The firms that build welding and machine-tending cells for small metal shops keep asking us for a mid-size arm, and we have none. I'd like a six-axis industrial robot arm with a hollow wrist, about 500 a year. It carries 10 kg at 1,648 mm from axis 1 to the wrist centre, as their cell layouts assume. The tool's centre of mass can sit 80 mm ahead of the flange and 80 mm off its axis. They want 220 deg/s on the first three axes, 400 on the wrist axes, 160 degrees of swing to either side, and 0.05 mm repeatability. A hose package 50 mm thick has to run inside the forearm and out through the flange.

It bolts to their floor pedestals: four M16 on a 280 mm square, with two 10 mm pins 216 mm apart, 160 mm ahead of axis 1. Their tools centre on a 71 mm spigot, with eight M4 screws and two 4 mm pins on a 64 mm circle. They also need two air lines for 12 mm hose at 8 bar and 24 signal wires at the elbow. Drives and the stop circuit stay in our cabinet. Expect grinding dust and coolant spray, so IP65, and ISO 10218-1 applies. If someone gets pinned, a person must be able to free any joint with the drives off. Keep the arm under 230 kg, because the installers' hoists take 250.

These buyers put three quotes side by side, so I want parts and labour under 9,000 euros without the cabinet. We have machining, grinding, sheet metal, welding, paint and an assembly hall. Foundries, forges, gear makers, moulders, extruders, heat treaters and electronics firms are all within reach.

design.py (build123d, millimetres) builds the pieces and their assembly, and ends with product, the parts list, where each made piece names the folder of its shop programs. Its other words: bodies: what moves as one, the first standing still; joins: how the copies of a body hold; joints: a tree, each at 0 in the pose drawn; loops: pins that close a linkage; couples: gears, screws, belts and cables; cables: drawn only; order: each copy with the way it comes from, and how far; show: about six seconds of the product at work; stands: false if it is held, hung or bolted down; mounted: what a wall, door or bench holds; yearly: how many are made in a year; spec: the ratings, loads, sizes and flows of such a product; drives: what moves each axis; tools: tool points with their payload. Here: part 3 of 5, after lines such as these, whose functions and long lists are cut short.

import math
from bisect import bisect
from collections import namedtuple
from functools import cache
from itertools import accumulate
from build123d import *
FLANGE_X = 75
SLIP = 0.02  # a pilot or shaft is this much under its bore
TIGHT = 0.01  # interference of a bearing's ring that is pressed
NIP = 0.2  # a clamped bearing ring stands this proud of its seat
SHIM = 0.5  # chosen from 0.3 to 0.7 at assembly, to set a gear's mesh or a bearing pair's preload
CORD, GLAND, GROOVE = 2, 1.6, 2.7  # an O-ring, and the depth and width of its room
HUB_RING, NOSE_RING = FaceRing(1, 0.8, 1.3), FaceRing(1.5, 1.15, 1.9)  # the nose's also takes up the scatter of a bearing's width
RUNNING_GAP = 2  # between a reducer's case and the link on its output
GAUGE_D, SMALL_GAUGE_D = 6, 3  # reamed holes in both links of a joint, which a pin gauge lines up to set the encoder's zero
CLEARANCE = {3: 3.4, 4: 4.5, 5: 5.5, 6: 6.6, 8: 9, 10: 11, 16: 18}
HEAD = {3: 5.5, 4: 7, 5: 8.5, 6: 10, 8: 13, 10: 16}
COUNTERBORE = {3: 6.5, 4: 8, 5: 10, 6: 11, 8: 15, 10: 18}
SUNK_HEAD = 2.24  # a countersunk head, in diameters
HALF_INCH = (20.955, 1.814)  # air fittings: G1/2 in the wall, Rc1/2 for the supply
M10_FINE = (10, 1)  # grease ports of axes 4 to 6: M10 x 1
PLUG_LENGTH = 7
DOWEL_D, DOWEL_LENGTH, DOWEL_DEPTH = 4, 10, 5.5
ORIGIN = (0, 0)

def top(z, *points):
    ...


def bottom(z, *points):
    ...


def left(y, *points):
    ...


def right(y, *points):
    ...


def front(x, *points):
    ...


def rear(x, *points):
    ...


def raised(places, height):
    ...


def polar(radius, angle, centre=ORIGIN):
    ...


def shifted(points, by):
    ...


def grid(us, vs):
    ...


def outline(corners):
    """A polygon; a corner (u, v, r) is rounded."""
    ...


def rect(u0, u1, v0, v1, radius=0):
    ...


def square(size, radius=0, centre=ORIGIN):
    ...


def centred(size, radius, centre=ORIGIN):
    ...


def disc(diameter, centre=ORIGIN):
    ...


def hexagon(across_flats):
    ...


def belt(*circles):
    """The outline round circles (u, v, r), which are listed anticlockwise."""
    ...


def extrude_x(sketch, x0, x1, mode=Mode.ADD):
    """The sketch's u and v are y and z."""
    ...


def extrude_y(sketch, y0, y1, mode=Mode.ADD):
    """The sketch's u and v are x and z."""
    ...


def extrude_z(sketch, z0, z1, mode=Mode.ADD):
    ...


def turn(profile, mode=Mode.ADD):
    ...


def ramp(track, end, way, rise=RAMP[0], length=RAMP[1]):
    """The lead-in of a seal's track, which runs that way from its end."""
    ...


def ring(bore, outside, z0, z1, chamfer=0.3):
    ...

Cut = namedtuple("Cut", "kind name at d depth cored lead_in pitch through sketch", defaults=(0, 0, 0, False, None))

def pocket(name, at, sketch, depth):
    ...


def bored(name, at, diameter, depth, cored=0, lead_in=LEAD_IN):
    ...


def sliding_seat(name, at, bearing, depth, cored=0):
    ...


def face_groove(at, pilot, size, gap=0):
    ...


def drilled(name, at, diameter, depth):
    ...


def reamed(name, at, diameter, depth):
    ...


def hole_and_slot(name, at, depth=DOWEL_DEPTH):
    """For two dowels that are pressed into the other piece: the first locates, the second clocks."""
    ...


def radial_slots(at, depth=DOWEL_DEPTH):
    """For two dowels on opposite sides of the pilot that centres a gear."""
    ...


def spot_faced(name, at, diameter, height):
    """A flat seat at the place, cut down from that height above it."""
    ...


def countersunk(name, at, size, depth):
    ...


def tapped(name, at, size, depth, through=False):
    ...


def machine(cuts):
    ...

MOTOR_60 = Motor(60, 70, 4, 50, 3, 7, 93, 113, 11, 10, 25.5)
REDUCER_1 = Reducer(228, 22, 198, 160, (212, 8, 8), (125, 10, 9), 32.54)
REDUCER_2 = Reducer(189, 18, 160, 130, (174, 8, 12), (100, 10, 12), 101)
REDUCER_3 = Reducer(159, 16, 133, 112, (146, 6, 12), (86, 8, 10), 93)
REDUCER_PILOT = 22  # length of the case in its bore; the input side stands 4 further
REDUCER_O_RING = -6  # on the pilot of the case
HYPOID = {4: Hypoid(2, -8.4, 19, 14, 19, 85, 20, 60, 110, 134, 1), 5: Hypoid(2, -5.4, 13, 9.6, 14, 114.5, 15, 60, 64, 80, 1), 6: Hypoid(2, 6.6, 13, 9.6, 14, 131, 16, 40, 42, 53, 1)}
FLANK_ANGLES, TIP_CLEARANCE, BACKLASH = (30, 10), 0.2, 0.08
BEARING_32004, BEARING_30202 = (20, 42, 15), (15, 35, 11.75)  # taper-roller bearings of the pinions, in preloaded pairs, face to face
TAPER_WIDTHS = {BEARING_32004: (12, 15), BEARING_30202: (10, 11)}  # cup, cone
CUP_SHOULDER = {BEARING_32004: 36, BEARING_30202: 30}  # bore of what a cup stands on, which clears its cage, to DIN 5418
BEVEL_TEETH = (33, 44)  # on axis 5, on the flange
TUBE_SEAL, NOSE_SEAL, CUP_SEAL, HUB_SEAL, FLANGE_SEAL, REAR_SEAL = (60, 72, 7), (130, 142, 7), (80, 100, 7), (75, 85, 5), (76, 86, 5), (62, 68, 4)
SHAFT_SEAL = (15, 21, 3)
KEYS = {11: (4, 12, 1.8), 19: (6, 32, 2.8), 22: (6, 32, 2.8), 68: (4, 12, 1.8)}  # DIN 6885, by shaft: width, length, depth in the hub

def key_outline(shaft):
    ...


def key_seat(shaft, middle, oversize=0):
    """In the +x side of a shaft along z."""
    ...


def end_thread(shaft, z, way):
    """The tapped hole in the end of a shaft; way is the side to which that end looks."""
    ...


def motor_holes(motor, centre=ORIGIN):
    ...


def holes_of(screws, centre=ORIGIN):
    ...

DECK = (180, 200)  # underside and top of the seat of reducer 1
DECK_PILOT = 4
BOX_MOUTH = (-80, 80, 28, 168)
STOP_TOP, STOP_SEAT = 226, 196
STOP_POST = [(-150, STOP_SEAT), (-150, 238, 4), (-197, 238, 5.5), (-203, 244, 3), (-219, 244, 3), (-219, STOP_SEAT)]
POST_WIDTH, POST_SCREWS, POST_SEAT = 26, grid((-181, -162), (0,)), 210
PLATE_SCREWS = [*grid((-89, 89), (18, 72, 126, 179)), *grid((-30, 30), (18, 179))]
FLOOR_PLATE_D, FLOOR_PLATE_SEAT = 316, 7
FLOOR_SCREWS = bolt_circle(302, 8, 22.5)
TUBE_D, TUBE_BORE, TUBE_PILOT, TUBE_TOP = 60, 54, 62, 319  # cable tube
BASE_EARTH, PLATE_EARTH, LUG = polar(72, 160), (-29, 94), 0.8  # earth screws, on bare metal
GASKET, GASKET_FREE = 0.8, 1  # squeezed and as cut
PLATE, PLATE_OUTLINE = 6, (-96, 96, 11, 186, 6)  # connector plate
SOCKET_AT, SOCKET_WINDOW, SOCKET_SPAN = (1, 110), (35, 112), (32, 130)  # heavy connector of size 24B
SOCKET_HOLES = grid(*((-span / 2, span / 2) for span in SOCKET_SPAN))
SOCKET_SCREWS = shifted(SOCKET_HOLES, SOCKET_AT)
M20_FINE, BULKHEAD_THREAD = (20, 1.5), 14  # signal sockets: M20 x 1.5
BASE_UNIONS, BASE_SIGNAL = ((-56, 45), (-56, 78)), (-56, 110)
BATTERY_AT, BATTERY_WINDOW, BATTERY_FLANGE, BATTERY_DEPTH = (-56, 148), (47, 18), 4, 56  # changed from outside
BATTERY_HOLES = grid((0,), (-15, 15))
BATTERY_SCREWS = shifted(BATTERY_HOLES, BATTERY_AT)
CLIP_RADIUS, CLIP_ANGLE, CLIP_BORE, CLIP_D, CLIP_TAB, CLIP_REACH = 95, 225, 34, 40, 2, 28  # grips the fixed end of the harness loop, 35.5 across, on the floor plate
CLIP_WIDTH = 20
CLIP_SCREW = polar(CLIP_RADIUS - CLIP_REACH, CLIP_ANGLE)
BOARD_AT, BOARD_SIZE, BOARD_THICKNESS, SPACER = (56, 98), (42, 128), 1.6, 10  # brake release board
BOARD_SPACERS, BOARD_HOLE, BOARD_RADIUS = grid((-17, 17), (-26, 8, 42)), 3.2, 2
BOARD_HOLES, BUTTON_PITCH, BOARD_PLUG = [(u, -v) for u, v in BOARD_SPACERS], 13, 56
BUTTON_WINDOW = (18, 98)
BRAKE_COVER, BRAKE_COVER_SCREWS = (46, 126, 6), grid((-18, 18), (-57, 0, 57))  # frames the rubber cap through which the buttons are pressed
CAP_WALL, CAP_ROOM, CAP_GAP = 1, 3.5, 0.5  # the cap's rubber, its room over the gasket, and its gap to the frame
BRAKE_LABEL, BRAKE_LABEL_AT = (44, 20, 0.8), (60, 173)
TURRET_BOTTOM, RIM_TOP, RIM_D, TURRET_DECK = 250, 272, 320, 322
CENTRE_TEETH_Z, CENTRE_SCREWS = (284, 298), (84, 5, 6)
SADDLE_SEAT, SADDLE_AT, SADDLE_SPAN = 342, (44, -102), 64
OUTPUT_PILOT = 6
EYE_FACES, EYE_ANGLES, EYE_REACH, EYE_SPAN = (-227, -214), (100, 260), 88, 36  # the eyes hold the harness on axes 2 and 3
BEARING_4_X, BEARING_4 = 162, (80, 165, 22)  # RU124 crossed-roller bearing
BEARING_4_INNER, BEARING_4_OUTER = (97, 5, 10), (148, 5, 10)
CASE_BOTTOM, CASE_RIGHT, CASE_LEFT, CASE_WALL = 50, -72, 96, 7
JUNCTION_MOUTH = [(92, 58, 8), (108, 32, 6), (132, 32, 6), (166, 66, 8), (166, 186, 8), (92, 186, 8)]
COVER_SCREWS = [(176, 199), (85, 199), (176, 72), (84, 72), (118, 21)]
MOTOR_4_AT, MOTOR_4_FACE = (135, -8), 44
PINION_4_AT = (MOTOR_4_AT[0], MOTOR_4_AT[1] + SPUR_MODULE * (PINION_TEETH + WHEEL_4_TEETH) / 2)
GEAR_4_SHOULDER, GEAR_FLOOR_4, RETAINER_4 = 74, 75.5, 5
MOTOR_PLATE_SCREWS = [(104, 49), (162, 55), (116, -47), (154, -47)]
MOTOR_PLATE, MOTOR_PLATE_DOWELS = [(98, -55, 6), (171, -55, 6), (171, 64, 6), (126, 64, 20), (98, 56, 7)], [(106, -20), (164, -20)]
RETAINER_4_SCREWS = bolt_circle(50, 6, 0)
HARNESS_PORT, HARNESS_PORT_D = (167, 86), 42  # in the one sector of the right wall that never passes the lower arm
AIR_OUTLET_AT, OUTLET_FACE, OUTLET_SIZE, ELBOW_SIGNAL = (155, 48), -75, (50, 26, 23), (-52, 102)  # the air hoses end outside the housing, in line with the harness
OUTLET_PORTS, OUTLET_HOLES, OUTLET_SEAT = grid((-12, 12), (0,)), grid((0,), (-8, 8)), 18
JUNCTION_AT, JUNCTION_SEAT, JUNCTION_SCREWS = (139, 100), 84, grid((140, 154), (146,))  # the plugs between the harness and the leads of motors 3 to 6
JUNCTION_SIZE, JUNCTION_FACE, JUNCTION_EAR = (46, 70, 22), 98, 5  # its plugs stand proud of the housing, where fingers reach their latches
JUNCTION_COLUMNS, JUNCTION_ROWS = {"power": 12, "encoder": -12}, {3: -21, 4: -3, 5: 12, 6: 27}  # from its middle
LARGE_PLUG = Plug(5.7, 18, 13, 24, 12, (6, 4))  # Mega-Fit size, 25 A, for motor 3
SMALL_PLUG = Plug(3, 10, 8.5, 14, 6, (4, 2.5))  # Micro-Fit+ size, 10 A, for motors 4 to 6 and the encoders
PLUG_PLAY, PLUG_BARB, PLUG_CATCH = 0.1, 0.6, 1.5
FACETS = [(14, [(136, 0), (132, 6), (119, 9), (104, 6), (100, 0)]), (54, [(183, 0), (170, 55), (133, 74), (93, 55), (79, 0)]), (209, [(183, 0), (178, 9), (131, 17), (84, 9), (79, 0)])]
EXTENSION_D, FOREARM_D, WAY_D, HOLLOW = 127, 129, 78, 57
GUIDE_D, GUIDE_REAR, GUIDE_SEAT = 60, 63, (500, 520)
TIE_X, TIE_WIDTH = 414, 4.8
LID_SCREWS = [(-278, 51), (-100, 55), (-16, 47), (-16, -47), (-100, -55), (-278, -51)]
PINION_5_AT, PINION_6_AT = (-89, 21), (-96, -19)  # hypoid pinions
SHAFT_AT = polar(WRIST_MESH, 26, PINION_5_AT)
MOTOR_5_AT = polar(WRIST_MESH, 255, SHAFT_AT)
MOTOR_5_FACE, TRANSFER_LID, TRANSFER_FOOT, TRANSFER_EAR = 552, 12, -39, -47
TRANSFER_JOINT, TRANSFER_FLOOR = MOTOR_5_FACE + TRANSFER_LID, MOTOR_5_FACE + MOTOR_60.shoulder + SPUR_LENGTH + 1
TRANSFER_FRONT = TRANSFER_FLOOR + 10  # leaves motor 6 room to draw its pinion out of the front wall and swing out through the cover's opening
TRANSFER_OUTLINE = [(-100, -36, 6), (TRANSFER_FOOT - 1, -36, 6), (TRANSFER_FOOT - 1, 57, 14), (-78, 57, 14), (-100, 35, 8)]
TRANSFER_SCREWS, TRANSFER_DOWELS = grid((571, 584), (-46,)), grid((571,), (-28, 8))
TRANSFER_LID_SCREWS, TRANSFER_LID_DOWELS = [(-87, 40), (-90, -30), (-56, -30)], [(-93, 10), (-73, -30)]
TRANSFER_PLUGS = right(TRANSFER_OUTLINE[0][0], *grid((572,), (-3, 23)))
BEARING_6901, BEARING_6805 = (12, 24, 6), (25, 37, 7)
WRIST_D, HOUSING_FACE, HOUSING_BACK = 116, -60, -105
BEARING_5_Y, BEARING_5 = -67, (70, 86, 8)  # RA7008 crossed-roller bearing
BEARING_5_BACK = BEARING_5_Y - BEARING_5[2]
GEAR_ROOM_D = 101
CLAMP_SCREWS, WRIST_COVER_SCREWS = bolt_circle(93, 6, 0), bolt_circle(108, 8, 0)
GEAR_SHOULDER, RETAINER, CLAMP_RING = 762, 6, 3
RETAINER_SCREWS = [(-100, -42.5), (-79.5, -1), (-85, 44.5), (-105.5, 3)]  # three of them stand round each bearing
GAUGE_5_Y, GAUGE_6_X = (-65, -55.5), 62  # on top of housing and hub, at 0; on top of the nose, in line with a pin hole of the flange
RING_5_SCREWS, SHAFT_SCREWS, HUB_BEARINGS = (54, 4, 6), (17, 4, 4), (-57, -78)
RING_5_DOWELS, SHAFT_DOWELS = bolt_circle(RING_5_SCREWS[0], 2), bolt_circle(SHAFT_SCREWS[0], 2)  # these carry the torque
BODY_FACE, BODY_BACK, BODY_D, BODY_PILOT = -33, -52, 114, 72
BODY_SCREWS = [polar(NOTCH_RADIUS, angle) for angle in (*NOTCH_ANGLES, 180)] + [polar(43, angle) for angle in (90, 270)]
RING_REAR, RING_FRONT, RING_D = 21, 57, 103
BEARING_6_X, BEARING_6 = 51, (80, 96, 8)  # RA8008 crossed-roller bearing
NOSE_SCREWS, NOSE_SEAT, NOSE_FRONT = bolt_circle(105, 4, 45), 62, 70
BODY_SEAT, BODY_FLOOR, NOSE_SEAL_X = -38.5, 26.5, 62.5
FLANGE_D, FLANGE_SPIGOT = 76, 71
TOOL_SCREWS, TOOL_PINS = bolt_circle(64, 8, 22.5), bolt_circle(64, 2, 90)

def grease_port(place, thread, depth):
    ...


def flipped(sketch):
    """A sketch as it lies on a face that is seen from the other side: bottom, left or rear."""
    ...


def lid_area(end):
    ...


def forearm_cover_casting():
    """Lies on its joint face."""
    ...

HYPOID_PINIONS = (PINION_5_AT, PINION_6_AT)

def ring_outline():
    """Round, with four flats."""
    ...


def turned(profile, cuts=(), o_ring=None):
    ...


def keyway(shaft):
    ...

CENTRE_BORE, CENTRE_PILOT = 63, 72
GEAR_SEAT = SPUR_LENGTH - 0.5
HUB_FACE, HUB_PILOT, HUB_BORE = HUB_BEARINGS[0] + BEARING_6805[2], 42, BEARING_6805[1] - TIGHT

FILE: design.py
HUB_END = BEARING_5_BACK + SLIP  # faced to the measured width of its bearing, as the wrist shaft is
WRIST_HUB = [(HUB_BORE, HUB_BEARINGS[1], 0.3), (HUB_PILOT - SLIP, HUB_BEARINGS[1], 0.5), (HUB_PILOT - SLIP, HUB_END), (BEARING_5[0] - SLIP, HUB_END, 0.5), (BEARING_5[0] - SLIP, BEARING_5_Y), *ramp(HUB_SEAL[0], BEARING_5_Y, 1),
             (HUB_SEAL[0], HOUSING_FACE + 1), (BODY_D, HOUSING_FACE + 1, 0.5), (BODY_D, BODY_BACK, 0.5), (BODY_PILOT - SLIP, BODY_BACK), (BODY_PILOT - SLIP, HUB_FACE, 0.5), (HUB_BORE, HUB_FACE, 0.3), (HUB_BORE, HUB_BEARINGS[0]),
             (33, HUB_BEARINGS[0]), (33, HUB_BEARINGS[1] + BEARING_6805[2]), (HUB_BORE, HUB_BEARINGS[1] + BEARING_6805[2])]


def wrist_hub_cuts():
    return [
        tapped("wrist body screws", top(BODY_BACK, *BODY_SCREWS), 4, BODY_BACK - HOUSING_FACE - 1, True),
        tapped("ring gear screws", bottom(HUB_END, *holes_of(RING_5_SCREWS)), 4, 9),
        reamed("ring gear dowels", bottom(HUB_END, *RING_5_DOWELS), DOWEL_D, DOWEL_DEPTH),
        reamed("gauge hole", right(-BODY_D / 2, (0, GAUGE_5_Y[1])), SMALL_GAUGE_D, 5),
    ]


def make_wrist_hub():
    return turned(WRIST_HUB, wrist_hub_cuts())


SHAFT_ENDS, SHAFT_PILOT = (HUB_BEARINGS[1] + SLIP, HUB_FACE), 8
WRIST_SHAFT = ring(SHAFT_PILOT, BEARING_6805[0] - SLIP, *SHAFT_ENDS, 0.5)


def wrist_shaft_cuts():
    return [cut for side, z in zip((bottom, top), SHAFT_ENDS) for cut in (tapped("gear screws", side(z, *holes_of(SHAFT_SCREWS)), 4, 8.5), reamed("gear dowels", side(z, *SHAFT_DOWELS), DOWEL_D, DOWEL_DEPTH))]


def make_wrist_shaft():
    return turned(WRIST_SHAFT, wrist_shaft_cuts())


WRIST_COVER_FACE = HOUSING_BACK - 4
WRIST_COVER = [(0, WRIST_COVER_FACE - 2), (84, WRIST_COVER_FACE - 2), (98, WRIST_COVER_FACE), (WRIST_D, WRIST_COVER_FACE, 0.5), (WRIST_D, HOUSING_BACK, 0.3), (GEAR_ROOM_D - SLIP, HOUSING_BACK), (GEAR_ROOM_D - SLIP, HOUSING_BACK + 1.5, 0.5), (0, HOUSING_BACK + 1.5)]


def wrist_cover_cuts():
    return [countersunk("screw holes", bottom(WRIST_COVER_FACE, *WRIST_COVER_SCREWS), 3, 5), tapped("grease inlet", bottom(WRIST_COVER_FACE - 2), M10_FINE, 7.5, True)]


def make_wrist_cover():
    return turned(WRIST_COVER, wrist_cover_cuts())


BEARING_6_FRONT, BEVEL_SEAT, BEVEL_PRESS = BEARING_6_X + BEARING_6[2], 68, 0.09
BEVEL_KEY_X = 42  # the key clocks the ring as it is pressed on
TOOL_FLANGE = [(HOLLOW, RING_REAR + 0.5, 0.5), *ramp(REAR_SEAL[0], RING_REAR + 0.5, 1), (REAR_SEAL[0], 30), (BEVEL_SEAT + BEVEL_PRESS, 30, 0.8), (BEVEL_SEAT + BEVEL_PRESS, BEARING_6_X + NIP), (BEARING_6[0] - SLIP, BEARING_6_X + NIP, 0.5),
               (BEARING_6[0] - SLIP, BEARING_6_FRONT), (84, BEARING_6_FRONT, 0.3), (84, BEARING_6_FRONT + 2.5, 0.3), (FLANGE_D, BEARING_6_FRONT + 2.5), *ramp(FLANGE_D, FLANGE_X - 4, -1)[::-1], (FLANGE_SPIGOT - SLIP, FLANGE_X - 4),
               (FLANGE_SPIGOT - SLIP, FLANGE_X, 0.5), (HOLLOW, FLANGE_X, 0.5)]


def tool_flange_cuts():
    return [tapped("tool screws", top(FLANGE_X, *TOOL_SCREWS), 4, 8), reamed("tool pins", top(FLANGE_X, *TOOL_PINS), 4, 7), key_seat(BEVEL_SEAT, BEVEL_KEY_X, BEVEL_PRESS)]


def make_tool_flange():
    return turned(TOOL_FLANGE, tool_flange_cuts())


# ================================================================ milled pieces
def make_stop_post():
    """Meets the buffered dogs that a user bolts to the turret's lugs to limit axis 1. The slot in the base's block takes the blow; the screws only hold it down."""
    with BuildPart() as part:
        extrude_y(outline(STOP_POST), -POST_WIDTH / 2, POST_WIDTH / 2)
        machine(stop_post_cuts())
    return part.part


def stop_post_cuts():
    return [spot_faced("screw seats", top(POST_SEAT, *POST_SCREWS), COUNTERBORE[8], STOP_POST[1][1] - POST_SEAT), drilled("screw holes", top(POST_SEAT, *POST_SCREWS), CLEARANCE[8], POST_SEAT - STOP_SEAT + 1)]


def brake_cover_outline():
    return centred(BRAKE_COVER, 5)


def button_room(grow=0):
    return centred((BUTTON_WINDOW[0] + 4 + 2 * grow, BUTTON_WINDOW[1] + 4 + 2 * grow), 6 + grow)


def brake_cover_cuts():
    return [pocket("window for the cap", bottom(0), button_room(CAP_WALL + CAP_GAP), BRAKE_COVER[2] + 1), drilled("screw holes", bottom(0, *BRAKE_COVER_SCREWS), CLEARANCE[3], BRAKE_COVER[2] + 1)]


def make_brake_cover():
    with BuildPart() as part:
        extrude_z(brake_cover_outline(), 0, BRAKE_COVER[2])
        machine(brake_cover_cuts())
    return part.part


def motor_plate_cuts():
    thick = CASE_BOTTOM - MOTOR_4_FACE
    return [
        bored("motor pilot", bottom(MOTOR_4_FACE, MOTOR_4_AT), MOTOR_60.pilot, thick + 0.5),
        tapped("motor screws", bottom(MOTOR_4_FACE, *motor_holes(MOTOR_60, MOTOR_4_AT)), 4, thick, True),
        drilled("screw holes", bottom(MOTOR_4_FACE, *MOTOR_PLATE_SCREWS), CLEARANCE[5], thick + 0.5),
        *hole_and_slot("dowel", bottom(MOTOR_4_FACE, *MOTOR_PLATE_DOWELS), thick + 0.5),
    ]


def make_motor_plate():
    with BuildPart() as part:
        extrude_z(outline(MOTOR_PLATE), MOTOR_4_FACE, CASE_BOTTOM)
        machine(motor_plate_cuts())
    return part.part


TRANSFER_CASE = [TRANSFER_OUTLINE[0], (TRANSFER_EAR, TRANSFER_OUTLINE[0][1], 6), (TRANSFER_EAR, -53, 2), (TRANSFER_FOOT, -53, 1), (TRANSFER_FOOT, 57, 14), *TRANSFER_OUTLINE[3:]]


def transfer_case_cuts():
    seat = BEARING_6901[2] + 0.3  # this bearing floats
    return [
        pocket("gear room", rear(TRANSFER_JOINT), flipped(belt((*SHAFT_AT, 20.5), (*MOTOR_5_AT, 15))), TRANSFER_FLOOR - TRANSFER_JOINT),
        sliding_seat("bearing seat", rear(TRANSFER_FLOOR, SHAFT_AT), BEARING_6901, seat),
        bored("seal seat", rear(TRANSFER_FLOOR + seat, SHAFT_AT), SHAFT_SEAL[1], TRANSFER_FRONT - TRANSFER_FLOOR - seat + 0.5, 0, 0.3),
        bored("room for the end washer", rear(TRANSFER_FLOOR, MOTOR_5_AT), 20, 3, 0, 0),
        tapped("lid screws", rear(TRANSFER_JOINT, *TRANSFER_LID_SCREWS), 4, 10),
        *hole_and_slot("lid dowel", rear(TRANSFER_JOINT, *TRANSFER_LID_DOWELS)),
        drilled("foot screw holes", left(TRANSFER_FOOT, *TRANSFER_SCREWS), CLEARANCE[5], TRANSFER_FOOT - TRANSFER_EAR + 1),
        *hole_and_slot("foot dowel", left(TRANSFER_FOOT, *TRANSFER_DOWELS)),
        *(cut for plug in TRANSFER_PLUGS for cut in grease_port(plug, M10_FINE, 21)),
    ]


def make_transfer_case():
    with BuildPart() as part:
        extrude_x(outline(TRANSFER_CASE), TRANSFER_JOINT, TRANSFER_FRONT)
        machine(transfer_case_cuts())
    return part.part


def transfer_lid_cuts():
    return [
        bored("way for the pinion", front(TRANSFER_JOINT, MOTOR_5_AT), 28, TRANSFER_LID - 2, 0, 0),
        bored("room for the end washer", front(TRANSFER_JOINT, SHAFT_AT), 19, 5, 0, 0),
        reamed("dowels", front(TRANSFER_JOINT, *TRANSFER_LID_DOWELS), DOWEL_D, DOWEL_DEPTH),
        drilled("screw holes", front(TRANSFER_JOINT, *TRANSFER_LID_SCREWS), CLEARANCE[4], TRANSFER_LID + 0.5),
        bored("motor pilot", rear(MOTOR_5_FACE, MOTOR_5_AT), MOTOR_60.pilot, MOTOR_60.pilot_height + 0.5),
        tapped("motor screws", rear(MOTOR_5_FACE, *motor_holes(MOTOR_60, MOTOR_5_AT)), 4, TRANSFER_LID, True),
    ]


def make_transfer_lid():
    """Carries motor 5."""
    with BuildPart() as part:
        extrude_x(outline(TRANSFER_OUTLINE), MOTOR_5_FACE, TRANSFER_JOINT)
        machine(transfer_lid_cuts())
    return part.part


NOSE_BACK = RING_FRONT + NIP  # the nose stands clear of the wrist body, so that its screws clamp the bearing's outer ring; the O-ring closes the gap
NOSE_GAP = 0.15  # with a ring of middle width: rings are up to 0.12 under


def nose_cuts():
    return [
        bored("way for the flange", rear(NOSE_BACK), FLANGE_D + 2, NOSE_FRONT - NOSE_BACK + 1, 0, 0),
        bored("bearing pilot", rear(NOSE_BACK), BEARING_6[1], BEARING_6_FRONT - NOSE_BACK, FLANGE_D, 0.3),
        face_groove(rear(NOSE_BACK), BEARING_6[1], NOSE_RING, NOSE_GAP),
        bored("room for the collar", rear(BEARING_6_FRONT), 90, NOSE_SEAL_X - BEARING_6_FRONT, FLANGE_D, 0),
        bored("seal seat", rear(NOSE_SEAL_X), *FLANGE_SEAL[1:], FLANGE_D),
        drilled("screw holes", rear(NOSE_BACK, *NOSE_SCREWS), CLEARANCE[3], NOSE_SEAT - NOSE_BACK + 1),
        Cut("profile", "round nose", front(NOSE_FRONT), 0, NOSE_FRONT - NOSE_SEAT - 3, sketch=disc(94)),
        spot_faced("screw seats", front(NOSE_SEAT, *NOSE_SCREWS), COUNTERBORE[3], 3),
        reamed("gauge hole", top(RING_D / 2, (GAUGE_6_X, 0)), SMALL_GAUGE_D, 3.5),
    ]


def make_wrist_nose():
    with BuildPart() as part:
        extrude_x(ring_outline(), NOSE_BACK, NOSE_FRONT)
        machine(nose_cuts())
    return part.part


# ================================================================ flat pieces
def with_holes(sketch, diameter, points):
    return (sketch - [disc(diameter, point) for point in points]).face()


def flat(sketch, thickness, cuts=()):
    with BuildPart() as part:
        extrude_z(sketch, 0, thickness)
        machine(cuts)
    return part.part


def connector_plate_sketch():
    return with_holes(rect(*PLATE_OUTLINE) - centred(SOCKET_WINDOW, 3, SOCKET_AT) - centred(BUTTON_WINDOW, 5, BOARD_AT) - centred(BATTERY_WINDOW, 3, BATTERY_AT), CLEARANCE[5], PLATE_SCREWS)


def connector_plate_cuts():
    return [
        tapped("socket and battery screws", top(PLATE, *SOCKET_SCREWS, *BATTERY_SCREWS), 4, PLATE, True),
        tapped("cover screws and board spacers", top(PLATE, *shifted(BRAKE_COVER_SCREWS + BOARD_SPACERS, BOARD_AT)), 3, PLATE, True),
        tapped("earth screw", top(PLATE, PLATE_EARTH), 5, PLATE, True),
        tapped("air unions", top(PLATE, *BASE_UNIONS), HALF_INCH, PLATE, True),
        tapped("signal socket", top(PLATE, BASE_SIGNAL), M20_FINE, PLATE, True),
    ]


def make_connector_plate():
    return flat(connector_plate_sketch(), PLATE, connector_plate_cuts())


def plate_gasket_sketch():
    return with_holes(rect(*PLATE_OUTLINE) - rect(*BOX_MOUTH, 8), CLEARANCE[5], PLATE_SCREWS)


def make_plate_gasket():
    return flat(plate_gasket_sketch(), GASKET_FREE)


def forearm_gasket_sketch():
    joint = forearm_cover_casting() & lid_area(0).moved(Pos(0, 0, -GASKET / 2))
    return with_holes(joint.face().moved(Pos(0, 0, GASKET / 2)), CLEARANCE[4], LID_SCREWS)


def make_forearm_gasket():
    return flat(forearm_gasket_sketch(), GASKET_FREE)


def brake_gasket_sketch():
    return with_holes(brake_cover_outline() - button_room(), CLEARANCE[3], BRAKE_COVER_SCREWS)


def make_brake_gasket():
    """Moulded in one with the cap, through which the buttons are pressed. The cap bears their names, which are not drawn."""
    with BuildPart() as part:
        extrude_z(brake_gasket_sketch(), 0, GASKET_FREE)
        extrude_z(button_room(CAP_WALL), 0, GASKET_FREE + CAP_ROOM + CAP_WALL)
        extrude_z(button_room(), 0, GASKET_FREE + CAP_ROOM, Mode.SUBTRACT)
    return part.part


def elbow_gasket_sketch():
    edge = [(points[0][0], z) for z, points in FACETS] + [(points[-1][0], z) for z, points in FACETS[::-1]]
    return with_holes(outline(edge) - outline(JUNCTION_MOUTH), CLEARANCE[4], COVER_SCREWS)


def make_elbow_gasket():
    return flat(elbow_gasket_sketch(), GASKET_FREE)


def shim_sketch(bore, outside, screws, dowels=()):
    sketch = with_holes(disc(outside) - disc(bore + 0.4), CLEARANCE[screws[1]], holes_of(screws))
    return with_holes(sketch, CLEARANCE[DOWEL_D], dowels) if dowels else sketch


RING_4_SHIM, RING_5_SHIM, GEAR_SHIM = (BEARING_4[0], 112, BEARING_4_INNER), (HUB_PILOT, 75, RING_5_SCREWS, RING_5_DOWELS), (SHAFT_PILOT, 28, SHAFT_SCREWS, SHAFT_DOWELS)


def make_ring_4_shim():
    return flat(shim_sketch(*RING_4_SHIM), SHIM)


def make_ring_5_shim():
    return flat(shim_sketch(*RING_5_SHIM), SHIM)


def make_gear_shim():
    return flat(shim_sketch(*GEAR_SHIM), SHIM)


FLOOR_PLATE = 4


def floor_plate_cuts():
    return [countersunk("screw holes", bottom(0, *FLOOR_SCREWS), 5, FLOOR_PLATE + 1), tapped("harness clip screw", bottom(0, CLIP_SCREW), 5, FLOOR_PLATE, True)]


def make_floor_plate():
    return flat(disc(FLOOR_PLATE_D), FLOOR_PLATE, floor_plate_cuts())


def pinion_retainer_sketch():
    return (disc(61) - disc(CUP_SHOULDER[BEARING_32004])).face()


def pinion_retainer_cuts():
    return [countersunk("screw holes", bottom(0, *RETAINER_4_SCREWS), 4, RETAINER_4 + 1)]


def make_pinion_retainer():
    return flat(pinion_retainer_sketch(), RETAINER_4, pinion_retainer_cuts())


def wrist_retainer_sketch():
    upper, lower = ((*at, 20) for at in HYPOID_PINIONS)
    return with_holes(belt((*RETAINER_SCREWS[0], 7), lower, upper, (*RETAINER_SCREWS[2], 7), upper, lower), CUP_SHOULDER[BEARING_30202], HYPOID_PINIONS)


def wrist_retainer_cuts():
    return [countersunk("screw holes", bottom(0, *RETAINER_SCREWS), 5, RETAINER + 1)]


def make_wrist_retainer():
    return flat(wrist_retainer_sketch(), RETAINER, wrist_retainer_cuts())


def clamp_ring_sketch():
    return (disc(GEAR_ROOM_D - 0.4) - disc(82)).face()


def clamp_ring_cuts():
    return [countersunk("screw holes", bottom(0, *CLAMP_SCREWS), 3, CLAMP_RING + 1)]


def make_clamp_ring():
    return flat(clamp_ring_sketch(), CLAMP_RING, clamp_ring_cuts())


EYE, EYE_HOLE, EYE_SLOT = 3, HARNESS_PORT_D, 14  # the lines are laid in through the slot, one by one
EYE_HOLES = grid((-EYE_SPAN / 2, EYE_SPAN / 2), (EYE_REACH,))


def cable_eye_sketch():
    return with_holes(belt((0, 0, 34), (*EYE_HOLES[1], 9), (*EYE_HOLES[0], 9)) - disc(EYE_HOLE) - rect(-EYE_SLOT / 2, EYE_SLOT / 2, -EYE_HOLE, 0), CLEARANCE[5], EYE_HOLES)


def make_cable_eye():
    return flat(cable_eye_sketch(), EYE)


SADDLE, SADDLE_WIDTH, SADDLE_INSIDE, SADDLE_HEIGHT, SADDLE_RADIUS, SADDLE_LENGTH = 2, 16, 40, 46, 2, 82


def make_cable_saddle():
    t, a, h, r, end = SADDLE, SADDLE_INSIDE / 2, SADDLE_HEIGHT, SADDLE_RADIUS, SADDLE_LENGTH / 2
    half = [(end, 0), (end, t), (a + t, t, r), (a + t, h + t, r + t)], [(a, h, r), (a, 0, r + t)]
    mirrored = lambda corners: [(-c[0], *c[1:]) for c in corners[::-1]]
    with BuildPart() as part:
        extrude_y(outline(half[0] + mirrored(half[0]) + mirrored(half[1]) + half[1]), -SADDLE_WIDTH / 2, SADDLE_WIDTH / 2)
        with Locations((-SADDLE_SPAN / 2, 0), (SADDLE_SPAN / 2, 0)):
            Hole(CLEARANCE[5] / 2)
    return part.part


PAD, BUNDLE_HEIGHT = 10, 24


def saddle_pad_sketch():
    """Opens at its slit to go round the harness, and is 2 higher than the saddle that squeezes it."""
    return (rect(-SADDLE_INSIDE / 2, SADDLE_INSIDE / 2, -1, SADDLE_HEIGHT + 1, 4) - disc(32, (0, BUNDLE_HEIGHT)) - rect(-2, 2, -2, BUNDLE_HEIGHT)).face()


def make_saddle_pad():
    return flat(saddle_pad_sketch(), PAD)


def make_brake_board():
    with BuildPart() as part:
        with BuildSketch():
            RectangleRounded(*BOARD_SIZE, BOARD_RADIUS)
            with Locations(*BOARD_HOLES):
                Circle(BOARD_HOLE / 2, mode=Mode.SUBTRACT)
        extrude(amount=BOARD_THICKNESS)
    return part.part


# ================================================================ bought units
def rotor_d(motor):
    return round(motor.frame * 0.5)


def brake_z(motor):
    return round(motor.length * 0.7), motor.length - 6


def plug_z(motor):
    return round(motor.length * 0.7)


def make_motor_stator(motor):
    """Case and winding, on the face of its flange; the shaft points to -z and the plugs to +y."""
    half, small = motor.frame / 2, motor.frame < 80
    with BuildPart() as part:
        extrude_z(square(motor.frame - (0 if small else 4), 3), motor.flange, motor.length)
        chamfer(part.edges().group_by(Axis.Z)[-1], 1 if small else 2)
        for u, v in motor_holes(motor):
            inner = abs(u) - HEAD[motor.screw] / 2 - 1.5
            extrude_z(rect(*sorted((math.copysign(inner, u), 2 * u)), *sorted((math.copysign(inner, v), 2 * v)), HEAD[motor.screw] / 2 + 1), motor.flange, motor.length, Mode.SUBTRACT)
        extrude_z(square(motor.frame, motor.frame / 10), 0, motor.flange)
        turn([(0, -motor.pilot_height), (motor.pilot - SLIP, -motor.pilot_height, 0.5), (motor.pilot - SLIP, 0), (0, 0)])
        for x in (-half, half):  # panels sunk into the sides
            extrude_x(rect(-half * 0.5, half * 0.5, motor.flange + 10, motor.length * 0.6, 5), x - (0.6 if small else 3.5), x + (0.6 if small else 3.5), Mode.SUBTRACT)
        if small:
            extrude_y(rect(-11, 11, plug_z(motor) - 30, plug_z(motor), 3), half - 1, half + 9)
        else:
            extrude_y(square(42, 5, (0, plug_z(motor))), half - 4, half + 24)
            extrude_y(disc(32, (0, plug_z(motor))), half + 24, half + 48)
        for hole in motor_holes(motor):
            extrude_z(disc(CLEARANCE[motor.screw], hole), 0, motor.flange, Mode.SUBTRACT)
        neck, (brake, brake_end) = motor.shaft + 6.1, brake_z(motor)
        turn([(0, -10), (neck, -10), (neck, motor.flange + 4), (rotor_d(motor) + 1, motor.flange + 4), (rotor_d(motor) + 1, brake - 6), (neck, brake - 6), (neck, brake),
              (rotor_d(motor) + 14, brake), (rotor_d(motor) + 14, brake_end), (neck, brake_end), (neck, motor.length), (0, motor.length)], Mode.SUBTRACT)
    return part.part


def key_middle(motor):
    return -(motor.shoulder + motor.shaft_length) / 2


def rotor_cuts(motor):
    return [key_seat(motor.shaft, key_middle(motor)), *end_thread(motor.shaft, -motor.shaft_length, -1)]


def make_motor_rotor(motor):
    with BuildPart() as part:
        neck, brake = motor.shaft + 6, brake_z(motor)[0]
        turn([(0, -motor.shaft_length), (motor.shaft - SLIP, -motor.shaft_length, 0.5), (motor.shaft - SLIP, -motor.shoulder), (neck, -motor.shoulder), (neck, motor.flange + 4.2), (rotor_d(motor), motor.flange + 4.2),
              (rotor_d(motor), brake - 6.2), (neck, brake - 6.2), (neck, motor.length + 8), (0, motor.length + 8)])
        machine(rotor_cuts(motor))
    return part.part


def make_motor_brake(motor):
    with BuildPart() as part:
        turn(ring(motor.shaft + 6.4, rotor_d(motor) + 14, *brake_z(motor)))
    return part.part


def make_motor_encoder(motor):
    with BuildPart() as part:
        if motor.frame < 80:
            extrude_z(outline([(u * a, v * b, 2) for u, v, order in ((1, 1, 1), (-1, 1, -1), (-1, -1, 1), (1, -1, -1)) for a, b in ((30, 13), (13, 30))[::order]]), motor.length, motor.overall)
            extrude_y(rect(-9, 9, motor.length + 2, motor.overall - 2, 2), 29, 38)
        else:
            fins = [polar(r, k * 12 + step) for k in range(30) for r, step in ((39, 0), (44, 3), (44, 5), (39, 8))]
            extrude_z(outline(fins), motor.length, motor.overall - 2)
            extrude_z(disc(76), motor.overall - 2, motor.overall)
            extrude_y(rect(-17, 17, motor.length + 3, motor.overall - 6, 3), 30, 56)
            extrude_y(disc(22, (0, (motor.length + motor.overall) / 2 - 2)), 56, 74)
        extrude_z(disc(motor.shaft + 7), motor.length, motor.length + 9, Mode.SUBTRACT)
    return part.part


def reducer_face(reducer):
    """Height of the output face over the seat of the case."""
    return reducer.thickness + (12 if reducer is REDUCER_1 else 16)

def reducer_case_profile(reducer):
    pilot = 12 if reducer is REDUCER_1 else REDUCER_PILOT
    nose = (OUTPUT_1 - DECK_PILOT if reducer is REDUCER_1 else reducer_face(reducer) - OUTPUT_PILOT) - RUNNING_GAP
    return [(reducer.output + 0.1, -pilot), (reducer.body - SLIP, -pilot, 1), (reducer.body - SLIP, 0), (reducer.flange, 0, 0.8), (reducer.flange, reducer.thickness, 0.8), (reducer.body, reducer.thickness), (reducer.body, nose, 1), (reducer.output + 0.1, nose)]


def make_reducer_case(reducer):
    """On its seat; the output looks to +z."""
    return turned(reducer_case_profile(reducer), [drilled("screw holes", top(reducer.thickness, *holes_of(reducer.case_screws)), CLEARANCE[reducer.case_screws[1]], reducer.thickness + 1)],
                  (reducer.body, REDUCER_O_RING))


OUTPUT_1 = TURRET_BOTTOM - DECK[1]
INPUT_GEARS = {REDUCER_2: (38, 50, 75, 22), REDUCER_3: (32, 46, 57, 22)}  # sleeve, its length, whole length, pinion


def reducer_output_cuts(reducer):
    size = reducer.output_screws[1]
    return [tapped("output screws", top(OUTPUT_1 if reducer is REDUCER_1 else reducer_face(reducer), *holes_of(reducer.output_screws)), size, 2 * size)]


def make_reducer_output(reducer):
    d, back = reducer.output - SLIP, -REDUCER_PILOT - 4
    if reducer is REDUCER_1:
        profile = [(76, -20), (d, -20, 1), (d, OUTPUT_1, 1), (TUBE_PILOT + 2, OUTPUT_1, 1), (TUBE_PILOT + 2, 12), (76, 12)]
    else:
        room = INPUT_GEARS[reducer][0 if reducer is REDUCER_3 else 3] + 0.6
        profile = [(room, back), (d, back, 1), (d, reducer_face(reducer), 1), (0, reducer_face(reducer)), (0, 12), (room, 12)]
    return turned(profile, reducer_output_cuts(reducer))


def centre_pinion_cuts():
    return [tapped("wheel screws", top(CENTRE_TEETH_Z[0], *holes_of(CENTRE_SCREWS)), 5, 11, True)]


def make_centre_pinion():
    z = CENTRE_TEETH_Z[0]
    return turned([(CENTRE_BORE, 239), (75.9, 239, 0.5), (75.9, z - 11), (96, z - 11, 0.5), (96, z, 0.5), (CENTRE_PILOT - SLIP, z), (CENTRE_PILOT - SLIP, z + 3, 0.5), (CENTRE_BORE, z + 3)], centre_pinion_cuts())


def make_input_gear(reducer, motor):
    """From the shoulder of the motor's shaft."""
    sleeve, sleeve_length, length, pinion = INPUT_GEARS[reducer]
    seat = motor.shaft_length - motor.shoulder + 1
    with BuildPart() as part:
        turn([(motor.shaft, 0, 0.5), (sleeve, 0, 1), (sleeve, sleeve_length, 1), (pinion, sleeve_length), (pinion, length, 1), (CLEARANCE[6], length), (CLEARANCE[6], seat), (motor.shaft, seat)])
        extrude_z(keyway(motor.shaft), 0, seat, Mode.SUBTRACT)
    return part.part


def hypoid_pinion_cuts():
    return [key_seat(MOTOR_60.shaft, -GEAR_SEAT / 2), *end_thread(MOTOR_60.shaft, -GEAR_SEAT, -1)]


# The hypoid and bevel gears come case-hardened and lapped in pairs from a gear cutter, to these sizes: the shop has no machine for their teeth.
def thread_flanks(pair, radius):
    """Where a thread of the pinion begins and ends along it, at that radius."""
    half, over = abs(pair.lead) / pair.starts / 4, radius - (pair.tip + pair.root) / 4
    return -half + over * math.tan(math.radians(FLANK_ANGLES[0])), half - over * math.tan(math.radians(FLANK_ANGLES[1]))


def make_hypoid_pinion(axis, bearing, cups):
    """From the shoulder of its spur wheel toward its head; cups are the back faces of its bearings. The head is drawn without its slight taper"""
    pair, (d, _, width), (first, last) = HYPOID[axis], bearing, cups
    seat, start, pitch, radii = d + TIGHT, pair.length - pair.toothed, abs(pair.lead) / pair.starts, (pair.root / 2, pair.neck / 2 + 0.5)
    space = Plane.XZ * outline([*((r, thread_flanks(pair, r)[1]) for r in radii), *((r, thread_flanks(pair, r)[0] + pitch) for r in radii[::-1])])
    one_turn = Solid.sweep(space, Wire(Edge.make_helix(abs(pair.lead), abs(pair.lead), pair.root / 2, lefthand=pair.lead < 0)), is_frenet=True)
    with BuildPart() as head:
        turn([(0, start), (pair.tip, start), (pair.tip, pair.length, 0.5), (0, pair.length)])
        for k in range(math.floor(start / pitch) - pair.starts - 1, math.ceil(pair.length / pitch)):
            add(Pos(0, 0, k * pitch) * one_turn, mode=Mode.SUBTRACT)
    with BuildPart() as part:
        turn([(0, -GEAR_SEAT), (MOTOR_60.shaft - SLIP, -GEAR_SEAT, 0.5), (MOTOR_60.shaft - SLIP, 0), (d - 0.4, 0, 0.2), (d - 0.4, first - 1), (seat, first), (seat, first + width), (d + 4.5, first + width), (d + 4.5, last - width),
              (seat, last - width), (seat, last), (pair.neck, last + 2), (pair.neck, start - 3), (pair.tip - 0.4, start), (0, start)])
        add(head.part)
        machine(hypoid_pinion_cuts())
    return part.part


def ring_face(axis):
    """Tips of the ring's teeth, along its axis."""
    return {4: PINION_4_AT, 5: PINION_5_AT, 6: PINION_6_AT}[axis][0] + HYPOID[axis].root / 2 + TIP_CLEARANCE


def tooth_space(axis, radius, z):
    """The two angles between which the pinion's thread sweeps that circle of the ring, as both turn."""
    pair, pinion = HYPOID[axis], Plane(RING_PLACES[axis].inverse() * PINION_PLACES[axis])
    down, middle = pinion.to_local_coords(pinion.origin + Vector(0, 0, 1)), math.degrees(math.atan2(-pinion.z_dir.Y, -pinion.z_dir.X))
    angles = []
    for angle in (middle + k / 4 for k in range(-360, 361)):
        point = Vector(*polar(radius, angle), z) - pinion.origin
        u, v, along = (point.dot(direction) for direction in (pinion.x_dir, pinion.y_dir, pinion.z_dir))
        if math.hypot(u, v) <= pair.tip / 2 + TIP_CLEARANCE + 0.05:
            round_pinion = math.degrees(math.atan2(down.Y, down.X) + math.atan2(down.X * v - down.Y * u, down.X * u + down.Y * v))
            for flank, play in zip(thread_flanks(pair, math.hypot(u, v)), (-BACKLASH / 2, BACKLASH / 2)):
                angles.append(angle - (round_pinion + 360 * (flank + play - along) / pair.lead) * pair.sense * pair.starts / pair.teeth)
    return min(angles), max(angles)


def hypoid_ring(axis, profile, cuts):
    pair, face, sections = HYPOID[axis], ring_face(axis), []
    radii = [pair.inner / 2 - 0.3 + k * (pair.outer / 2 - pair.inner / 2 + 0.6) / 6 for k in range(7)]
    for k in range(5):
        z = face - 0.1 + k * ((pair.tip - pair.root) / 2 + 0.1) / 4
        flanks = [[Vector(*polar(r, angle), z) for r, angle in zip(radii, side)] for side in zip(*(tooth_space(axis, r, z) for r in radii))]
        sections.append(Wire([Edge.make_spline(flanks[0]), Edge.make_line(flanks[0][-1], flanks[1][-1]), Edge.make_spline(flanks[1][::-1]), Edge.make_line(flanks[1][0], flanks[0][0])]))
    space = Solid.make_loft(sections)
    with BuildPart() as part:
        turn(profile)
        add([Rot(0, 0, k * 360 / pair.teeth) * space for k in range(pair.teeth)], mode=Mode.SUBTRACT)
        machine(cuts)
    return part.part


RING_4_SEAT = BEARING_4_X - 10


def make_hypoid_ring_4():
    pair, face = HYPOID[4], ring_face(4)
    return hypoid_ring(4, [(BEARING_4[0], RING_4_SEAT), (pair.inner, RING_4_SEAT), (pair.inner, face), (pair.outer, face), (pair.outer, BEARING_4_X - 1.5, 1), (112, BEARING_4_X - 1.5), (112, BEARING_4_X - SHIM), (BEARING_4[0], BEARING_4_X - SHIM, 0.5)],
                       [drilled("screw holes", bottom(RING_4_SEAT, *holes_of(BEARING_4_INNER)), CLEARANCE[5], 11)])


RING_5_SEAT, RING_6_SEAT, BEVEL_5_SEAT = BEARING_5_BACK - 4.5, HUB_BEARINGS[1] - 5, HUB_FACE + 6


def make_hypoid_ring_5():
    pair, face = HYPOID[5], ring_face(5)
    return hypoid_ring(5, [(HUB_PILOT, RING_5_SEAT), (pair.inner, RING_5_SEAT), (pair.inner, face), (pair.outer, face), (pair.outer, BEARING_5_BACK - SHIM, 0.3), (HUB_PILOT, BEARING_5_BACK - SHIM, 0.5)],
                       [countersunk("screw holes", bottom(RING_5_SEAT, *holes_of(RING_5_SCREWS)), 4, 5), *radial_slots(bottom(RING_5_SEAT, *RING_5_DOWELS), 5)])


def shaft_gear_cuts(side, seat, dowels):
    return [spot_faced("screw seats", side(seat, *holes_of(SHAFT_SCREWS)), 7.5, 7), drilled("screw holes", side(seat, *holes_of(SHAFT_SCREWS)), CLEARANCE[4], 6.5), *radial_slots(dowels)]


def make_hypoid_ring_6():
    pair, face, back = HYPOID[6], ring_face(6), HUB_BEARINGS[1] - SHIM
    return hypoid_ring(6, [(0, face + 3.5), (pair.inner, face + 3.5), (pair.inner, face), (pair.outer, face), (pair.outer, back - 2.5, 0.5), (28, back - 2.5), (28, back), (SHAFT_PILOT - SLIP, back), (SHAFT_PILOT - SLIP, back + 4, 0.5), (0, back + 4)],
                       shaft_gear_cuts(bottom, RING_6_SEAT, top(back, *SHAFT_DOWELS)))


BEVEL_MODULE, BEVEL_INNER = 2, 0.87  # straight teeth, which end at 0.87 of the cone distance
CONE_DISTANCE = BEVEL_MODULE * math.hypot(*BEVEL_TEETH) / 2


def back_cone(teeth, side, share):
    """The plane square to the pitch cone at that share of the cone distance; its x points to the tips of the teeth. The apex is the origin."""
    sine = teeth / math.hypot(*BEVEL_TEETH)
    along = Vector(sine, 0, side * math.sqrt(1 - sine ** 2))
    return Plane(along * CONE_DISTANCE * share, (abs(along.Z), 0, -side * sine), along)


def bevel_rim(teeth, side):
    """(diameter, z) of the blank: under and over the teeth at the heel, over and under them at the toe."""
    corners = [back_cone(teeth, side, share).from_local_coords((share * lift * BEVEL_MODULE, 0, 0)) for share, lift in ((1, -1.5), (1, 1), (BEVEL_INNER, 1), (BEVEL_INNER, -1.5))]
    return [(2 * corner.X, corner.Z) for corner in corners]


def bevel_spaces(teeth, side, start):
    """The spaces between the involute teeth, which taper to the apex."""
    pitch, pressure = BEVEL_MODULE * teeth / 2 / back_cone(teeth, side, 1).x_dir.X, math.radians(20)
    involute = lambda angle: math.tan(angle) - angle
    half = lambda r: math.degrees((math.pi * BEVEL_MODULE / 2 + BACKLASH) / (2 * pitch) - involute(pressure) + involute(math.acos(pitch * math.cos(pressure) / r)))
    sections = []
    for share in (BEVEL_INNER - 0.03, 1.03):
        one, other = ([Vector(*polar(r, way * half(r), (-pitch, 0))) * share for r in (pitch + lift * BEVEL_MODULE for lift in (-1.2, 0, 1.2))] for way in (1, -1))
        sections.append(back_cone(teeth, side, share) * Wire([Edge.make_three_point_arc(*one), Edge.make_line(one[-1], other[-1]), Edge.make_three_point_arc(*other[::-1]), Edge.make_line(other[0], one[0])]))
    space = Solid.make_loft(sections, ruled=True)
    return [Rot(0, 0, (k + start) * 360 / teeth) * space for k in range(teeth)]


def make_bevel_gear():
    back, rim = HUB_FACE + SHIM, bevel_rim(BEVEL_TEETH[0], -1)
    with BuildPart() as part:
        turn([(0, back - 4), (SHAFT_PILOT - SLIP, back - 4, 0.5), (SHAFT_PILOT - SLIP, back), (28, back), (28, HUB_FACE + 2), (58, HUB_FACE + 2), *rim, (0, rim[-1][1])])
        add(bevel_spaces(BEVEL_TEETH[0], -1, 0.5), mode=Mode.SUBTRACT)
        machine(shaft_gear_cuts(top, BEVEL_5_SEAT, bottom(back, *SHAFT_DOWELS)))
    return part.part


def make_bevel_ring():
    rim = bevel_rim(BEVEL_TEETH[1], 1)
    with BuildPart() as part:
        turn([(BEVEL_SEAT, rim[-1][1]), *rim[::-1], (84, rim[0][1] + 1), (84, BEARING_6_X), (BEVEL_SEAT, BEARING_6_X, 0.5)])
        add(bevel_spaces(BEVEL_TEETH[1], 1, 0), mode=Mode.SUBTRACT)
        extrude_z(keyway(BEVEL_SEAT), 0, BEARING_6_X, Mode.SUBTRACT)
    return part.part


def make_taper_ring(size, outer):
    """The cup's back face lies on z = 0; the rollers are drawn as part of the cone"""
    (bore, outside, width), (cup, cone) = size, TAPER_WIDTHS[size]
    race = lambda z: outside - (outside - bore) * (0.3 - 0.18 * z / cup)
    if outer:
        return turned([(race(0) + 0.1, 0), (outside, 0, 0.5), (outside, cup, 0.3), (race(cup) + 0.1, cup)])
    return turned([(bore, width - cone, 0.3), (bore + 4, width - cone), (bore + 4, 1.5), (race(1.5), 1.5), (race(cup), cup), (bore + 7, width), (bore, width, 0.5)])


def make_bearing_ring(size, outer, split=0.32, screws=None):
    """Stands on z = 0; the rolling elements and seals are drawn as part of the outer ring"""
    bore, outside, width = size
    race = round(bore + split * (outside - bore), 1)
    with BuildPart() as part:
        turn(ring(race + 0.1, outside, 0, width, 0.4) if outer else ring(bore, race, 0, width, 0.4))
        if screws:
            machine([drilled("screw holes", bottom(0, *holes_of(screws)), CLEARANCE[screws[1]], width + 1), *([spot_faced("screw seats", bottom(5.5, *holes_of(screws)), 9.5, 5.5)] if outer else [])])
    return part.part


def make_deep_groove_ring(size, outer):
    """The balls, which are drawn as part of the outer ring, run in the groove of the inner one and hold the two together"""
    bore, outside, width = size
    race, depth = bore + 0.32 * (outside - bore) + 0.1 * outer, 0.08 * width
    track = [(race, 0.7 * width - 0.05 * outer), (race - 2 * depth, 0.6 * width - 0.03 * outer), (race - 2 * depth, 0.4 * width + 0.03 * outer), (race, 0.3 * width + 0.05 * outer)]
    corners = ring(race, outside, 0, width, 0.4) if outer else ring(bore, race, 0, width, 0.4)
    return turned([*corners, *track] if outer else [*corners[:2], *track[::-1], *corners[2:]])


def make_lip_seal(size):
    """Drawn as fitted: when free, its case is 0.3 over the seat and its lip 1.5 under the shaft (0.6 on the drive shaft)"""
    shaft, seat, width = size
    lip = min(1.2, (seat - shaft) / 6)
    return turned([(shaft + 1, 0), (seat, 0, 0.4), (seat, width, 0.4), (seat - 2 * lip, width), (seat - 2 * lip, lip + 0.4), (shaft + 2 * lip, lip + 0.4), (shaft + 2 * lip, width - 0.8), (shaft, width - 1.2), (shaft, width - 2)])


def make_o_ring(bore):
    with BuildPart() as part:
        Torus((bore - GLAND) / 2, CORD / 2)
    return part.part


def make_face_ring(pilot, size):
    with BuildPart() as part:
        Torus((pilot + size.cord) / 2, size.cord / 2)
    return part.part


def make_shim_ring(bearing):
    return turned(ring(CUP_SHOULDER[bearing] + 0.1, bearing[1] - 0.1, 0, SHIM, 0))


def make_key(shaft):
    with BuildPart() as part:
        extrude_x(key_outline(shaft), 0, KEYS[shaft][0])
    return part.part


def make_screw(standard, size, length):
    """The head bears on z = 0; a countersunk head ends there."""
    tip = [(0, -length), (size, -length, min(0.12 * size, 0.6))]
    socket = {3: 2.5, 4: 3, 5: 4, 6: 5, 8: 6, 10: 8}[size] if standard == "ISO4762" else {3: 2, 4: 2.5, 5: 3, 6: 4}[size]
    head, height = {
        "ISO4762": ([(size, 0), (HEAD[size], 0), (HEAD[size], size, 0.1 * size)], size),
        "ISO7380": ([(size, 0), (1.9 * size, 0), (1.9 * size, 0.08 * size), (1.55 * size, 0.36 * size), (0.9 * size, 0.55 * size)], 0.55 * size),
        "ISO10642": ([(size, (1 - SUNK_HEAD) * size / 2), (SUNK_HEAD * size, 0)], 0),
    }[standard]
    with BuildPart() as part:
        turn([*tip, *head, (0, height)])
        extrude_z(hexagon(socket), height - (0.55 if standard == "ISO4762" else 0.36) * size, height, Mode.SUBTRACT)
    return part.part


def make_dowel():
    return turned([(0, 0), (DOWEL_D, 0, 0.4), (DOWEL_D, DOWEL_LENGTH, 0.4), (0, DOWEL_LENGTH)])


def make_plug(thread):
    with BuildPart() as part:
        turn([(0, -PLUG_LENGTH), (thread[0], -PLUG_LENGTH, 0.6), (thread[0], 0, 0.4), (0, 0)])
        extrude_z(hexagon(5), -4, 0, Mode.SUBTRACT)
    return part.part


SOCKET_FLANGE, SOCKET_BACK = 5, -22


def make_heavy_socket():
    """Bulkhead housing with two latches and a modular insert, on the face of its flange."""
    with BuildPart() as part:
        extrude_z(centred((43, 140), 4), 0, SOCKET_FLANGE)
        extrude_z(centred((41, 119), 5), SOCKET_FLANGE, 29)
        extrude_z(centred((33, 105), 3), 12, 29, Mode.SUBTRACT)
        extrude_z(centred((SOCKET_WINDOW[0] - 1, SOCKET_WINDOW[1] - 3), 3), SOCKET_BACK, 0)
        for way in (1, -1):
            for x in (-29, 20):
                extrude_x(outline([(8 * way, 10, 4), (8 * way, 55, 4), (26 * way, 55, 6), (48 * way, 30, 4), (40 * way, 10, 4)]), x, x + 9)
            extrude_x(disc(8, (16 * way, 50)), -21, 21)
        for hole in SOCKET_HOLES:
            extrude_z(disc(CLEARANCE[4], hole), 0, SOCKET_FLANGE, Mode.SUBTRACT)
    return part.part


UNION_BACK, SIGNAL_BACK, HOSE_D, AIR_WAY, NUT = -38, -24, 12, 9, 5


def bulkhead(thread, flats, back, head, length):
    """A hexagon on its sealing washer, a thread into the wall, and a tail for the hose or cable."""
    extrude_z(hexagon(flats), 0, 6)
    turn([(0, back), (17, back, 1), (17, -BULKHEAD_THREAD), (thread[0], -BULKHEAD_THREAD, 1), (thread[0], 0), (head, 0), (head, length, 1), (0, length)])


def make_air_union():
    with BuildPart() as part:
        bulkhead(HALF_INCH, 27, UNION_BACK, 26, 22)
        turn([(0, UNION_BACK), (HOSE_D, UNION_BACK), (HOSE_D, UNION_BACK + 18), (AIR_WAY, UNION_BACK + 18), (AIR_WAY, 7), (HALF_INCH[0], 7), (HALF_INCH[0], 22), (0, 22)], Mode.SUBTRACT)
    return part.part


def make_air_outlet():
    """The hoses of the harness push in at its face; the user's hoses leave below, along the wall and clear of the lower arm."""
    width, height, thickness = OUTLET_SIZE
    with BuildPart() as part:
        extrude_z(centred((width, height), 3), 0, thickness)
        for u, v in OUTLET_PORTS:
            extrude_z(disc(HOSE_D, (u, v)), 3, thickness, Mode.SUBTRACT)
            extrude_y(disc(HOSE_D - 0.2, (u, 10)), -height, v, Mode.SUBTRACT)
        machine([spot_faced("screw seats", top(OUTLET_SEAT, *OUTLET_HOLES), COUNTERBORE[4], thickness), drilled("screw holes", top(OUTLET_SEAT, *OUTLET_HOLES), CLEARANCE[4], thickness)])
    return part.part


JUNCTION_WAYS = {f"{kind} {axis}": (JUNCTION_AT[0] + across, JUNCTION_AT[1] + up) for kind, across in JUNCTION_COLUMNS.items() for axis, up in JUNCTION_ROWS.items()}
JUNCTION_PLUGS = {name: LARGE_PLUG if name == "power 3" else SMALL_PLUG for name in JUNCTION_WAYS}


def junction_sockets(plug):
    """On the block's face; y is the side of the latch, which looks away from the other plugs."""
    angle = lambda x: 0 if plug == LARGE_PLUG else math.copysign(90, JUNCTION_AT[0] - x)
    return [left(JUNCTION_FACE, (x, z))[0].rotated((0, angle(x), 0)) for name, (x, z) in JUNCTION_WAYS.items() if JUNCTION_PLUGS[name] == plug]


def make_junction_block():
    """The crimped contacts of the harness click into its back, after the lines are threaded."""
    (rear_screw, _), (front_screw, _) = JUNCTION_SCREWS
    with BuildPart() as part:
        extrude_y(centred(JUNCTION_SIZE[:2], 2, JUNCTION_AT), JUNCTION_FACE - JUNCTION_SIZE[2], JUNCTION_FACE)
        extrude_y(with_holes(rect(rear_screw - 6, front_screw + 6, JUNCTION_AT[1], 152, 4), CLEARANCE[4], JUNCTION_SCREWS), JUNCTION_SEAT, JUNCTION_SEAT + JUNCTION_EAR)
        for plug in (LARGE_PLUG, SMALL_PLUG):
            sockets, half, barb = junction_sockets(plug), plug.latch[0] / 2 + PLUG_PLAY, plug.height / 2 + plug.latch[1] + PLUG_PLAY
            machine([pocket("socket", sockets, centred((plug.width + 2 * PLUG_PLAY, plug.height + 2 * PLUG_PLAY), 1), plug.nose),
                     pocket("way of the latch", sockets, rect(-half, half, 0, barb - PLUG_BARB), plug.nose),
                     pocket("catch", raised(sockets, PLUG_PLAY - PLUG_CATCH), rect(-half, half, 0, barb), plug.nose - PLUG_CATCH + PLUG_PLAY)])
    return part.part


def make_junction_plug(plug):
    """On the face of the block, with its latch on +y."""
    side, end = plug.height / 2, plug.length - plug.nose
    lever, root = side + plug.latch[1] - PLUG_BARB, 2 - plug.nose
    with BuildPart() as part:
        extrude_z(centred((plug.width, plug.height), 1), -plug.nose, end)
        extrude_x(outline([(side, -plug.nose), (lever, -plug.nose), (lever + PLUG_BARB, -PLUG_CATCH), (lever, -PLUG_CATCH), (lever, end), (lever - 1, end), (lever - 1, root), (side, root)]), -plug.latch[0] / 2, plug.latch[0] / 2)
        machine([pocket("cells of the contacts", top(end, *grid((-plug.pitch, 0, plug.pitch), (-plug.pitch / 2, plug.pitch / 2))), square(0.8 * plug.pitch), plug.pitch)])
    return part.part


def make_harness_clip():
    """On the face of its tab, about its screw; the harness runs along y."""
    centre = (CLIP_REACH, CLIP_D / 2)
    with BuildPart() as part:
        extrude_y(disc(CLIP_D, (centre[0], centre[1] + 0.2)) - disc(CLIP_BORE, centre), -CLIP_WIDTH / 2, CLIP_WIDTH / 2)
        extrude_z(with_holes(rect(-8, CLIP_REACH, -CLIP_WIDTH / 2, CLIP_WIDTH / 2, 3), CLEARANCE[5], [ORIGIN]), 0, CLIP_TAB)
    return part.part


def make_cable_tie():
    """Round the guide tube and the wrist leads, which lie on +x."""
    loop = lambda grow: belt((0, 0, GUIDE_D / 2 + grow), (*polar(30.5, -12), 7 + grow), (*polar(30.5, 12), 7 + grow))
    with BuildPart() as part:
        extrude_z(loop(1.2) - loop(0), 0, TIE_WIDTH)
    return part.part


def make_signal_socket():
    with BuildPart() as part:
        bulkhead(M20_FINE, 24, SIGNAL_BACK, 23, 18)
        extrude_z(disc(19), 4, 18, Mode.SUBTRACT)
    return part.part


def nut_cuts(thread):
    return [tapped("thread", top(NUT), thread, NUT, True)]


def make_lock_nut(thread):
    return flat(hexagon(26), NUT, nut_cuts(thread))


def make_battery_pack():
    """On the face of its flange."""
    with BuildPart() as part:
        extrude_z(with_holes(centred((54, 40), 4), CLEARANCE[4], BATTERY_HOLES), 0, BATTERY_FLANGE)
        extrude_z(centred((BATTERY_WINDOW[0] - 1, BATTERY_WINDOW[1] - 1), 3), -BATTERY_DEPTH, 0)
    return part.part


def make_brake_label():
    return flat(centred(BRAKE_LABEL[:2], 2), BRAKE_LABEL[2])


def make_earth_lug():
    with BuildPart() as part:
        extrude_z(with_holes(belt((0, 0, 5), (9, 0, 2.5)), 5.3, [ORIGIN]), 0, LUG)
        extrude_x(disc(5, (0, 2.7)), 7, 16)
    return part.part


def spacer_cuts():
    return [tapped("board screw", top(SPACER), 3, 6)]


def make_spacer():
    with BuildPart() as part:
        extrude_z(hexagon(5.5), 0, SPACER)
        turn([(0, -5), (3, -5, 0.3), (3, 0), (0, 0)])
        machine(spacer_cuts())
    return part.part


def make_grommet():
    d = EYE_HOLE
    return turned([(d - 6, -2, 0.8), (d + 5, -2, 1), (d + 5, 0), (d, 0), (d, EYE), (d + 2, EYE), (d, EYE + 2), (d - 6, EYE + 2, 0.8)])


BUSH_SQUEEZE, THICK_BUSH_SQUEEZE = 0.03, 0.06  # a bush is over its hole by this share, and by 0.6 for the scatter of the hole; by more if it is mostly rubber


def make_bush(diameter, length, collar, holes, squeeze=BUSH_SQUEEZE):
    """Seals and grips the cables (d, u, v) in a hole below z = 0. It is slit to each of them and goes on after they are threaded. It is drawn with the slits shut"""
    over = round(squeeze * diameter + 0.6, 1)
    with BuildPart() as part:
        turn([(0, -length), (diameter + over, -length, over / 2 + 0.5), (diameter + over, 0), *([(diameter + 4, 0), (diameter + 4, collar, 0.5)] if collar else []), (0, collar)])
        for d, u, v in holes:
            extrude_z(disc(d - 0.2, (u, v)), -length, collar, Mode.SUBTRACT)
    return part.part
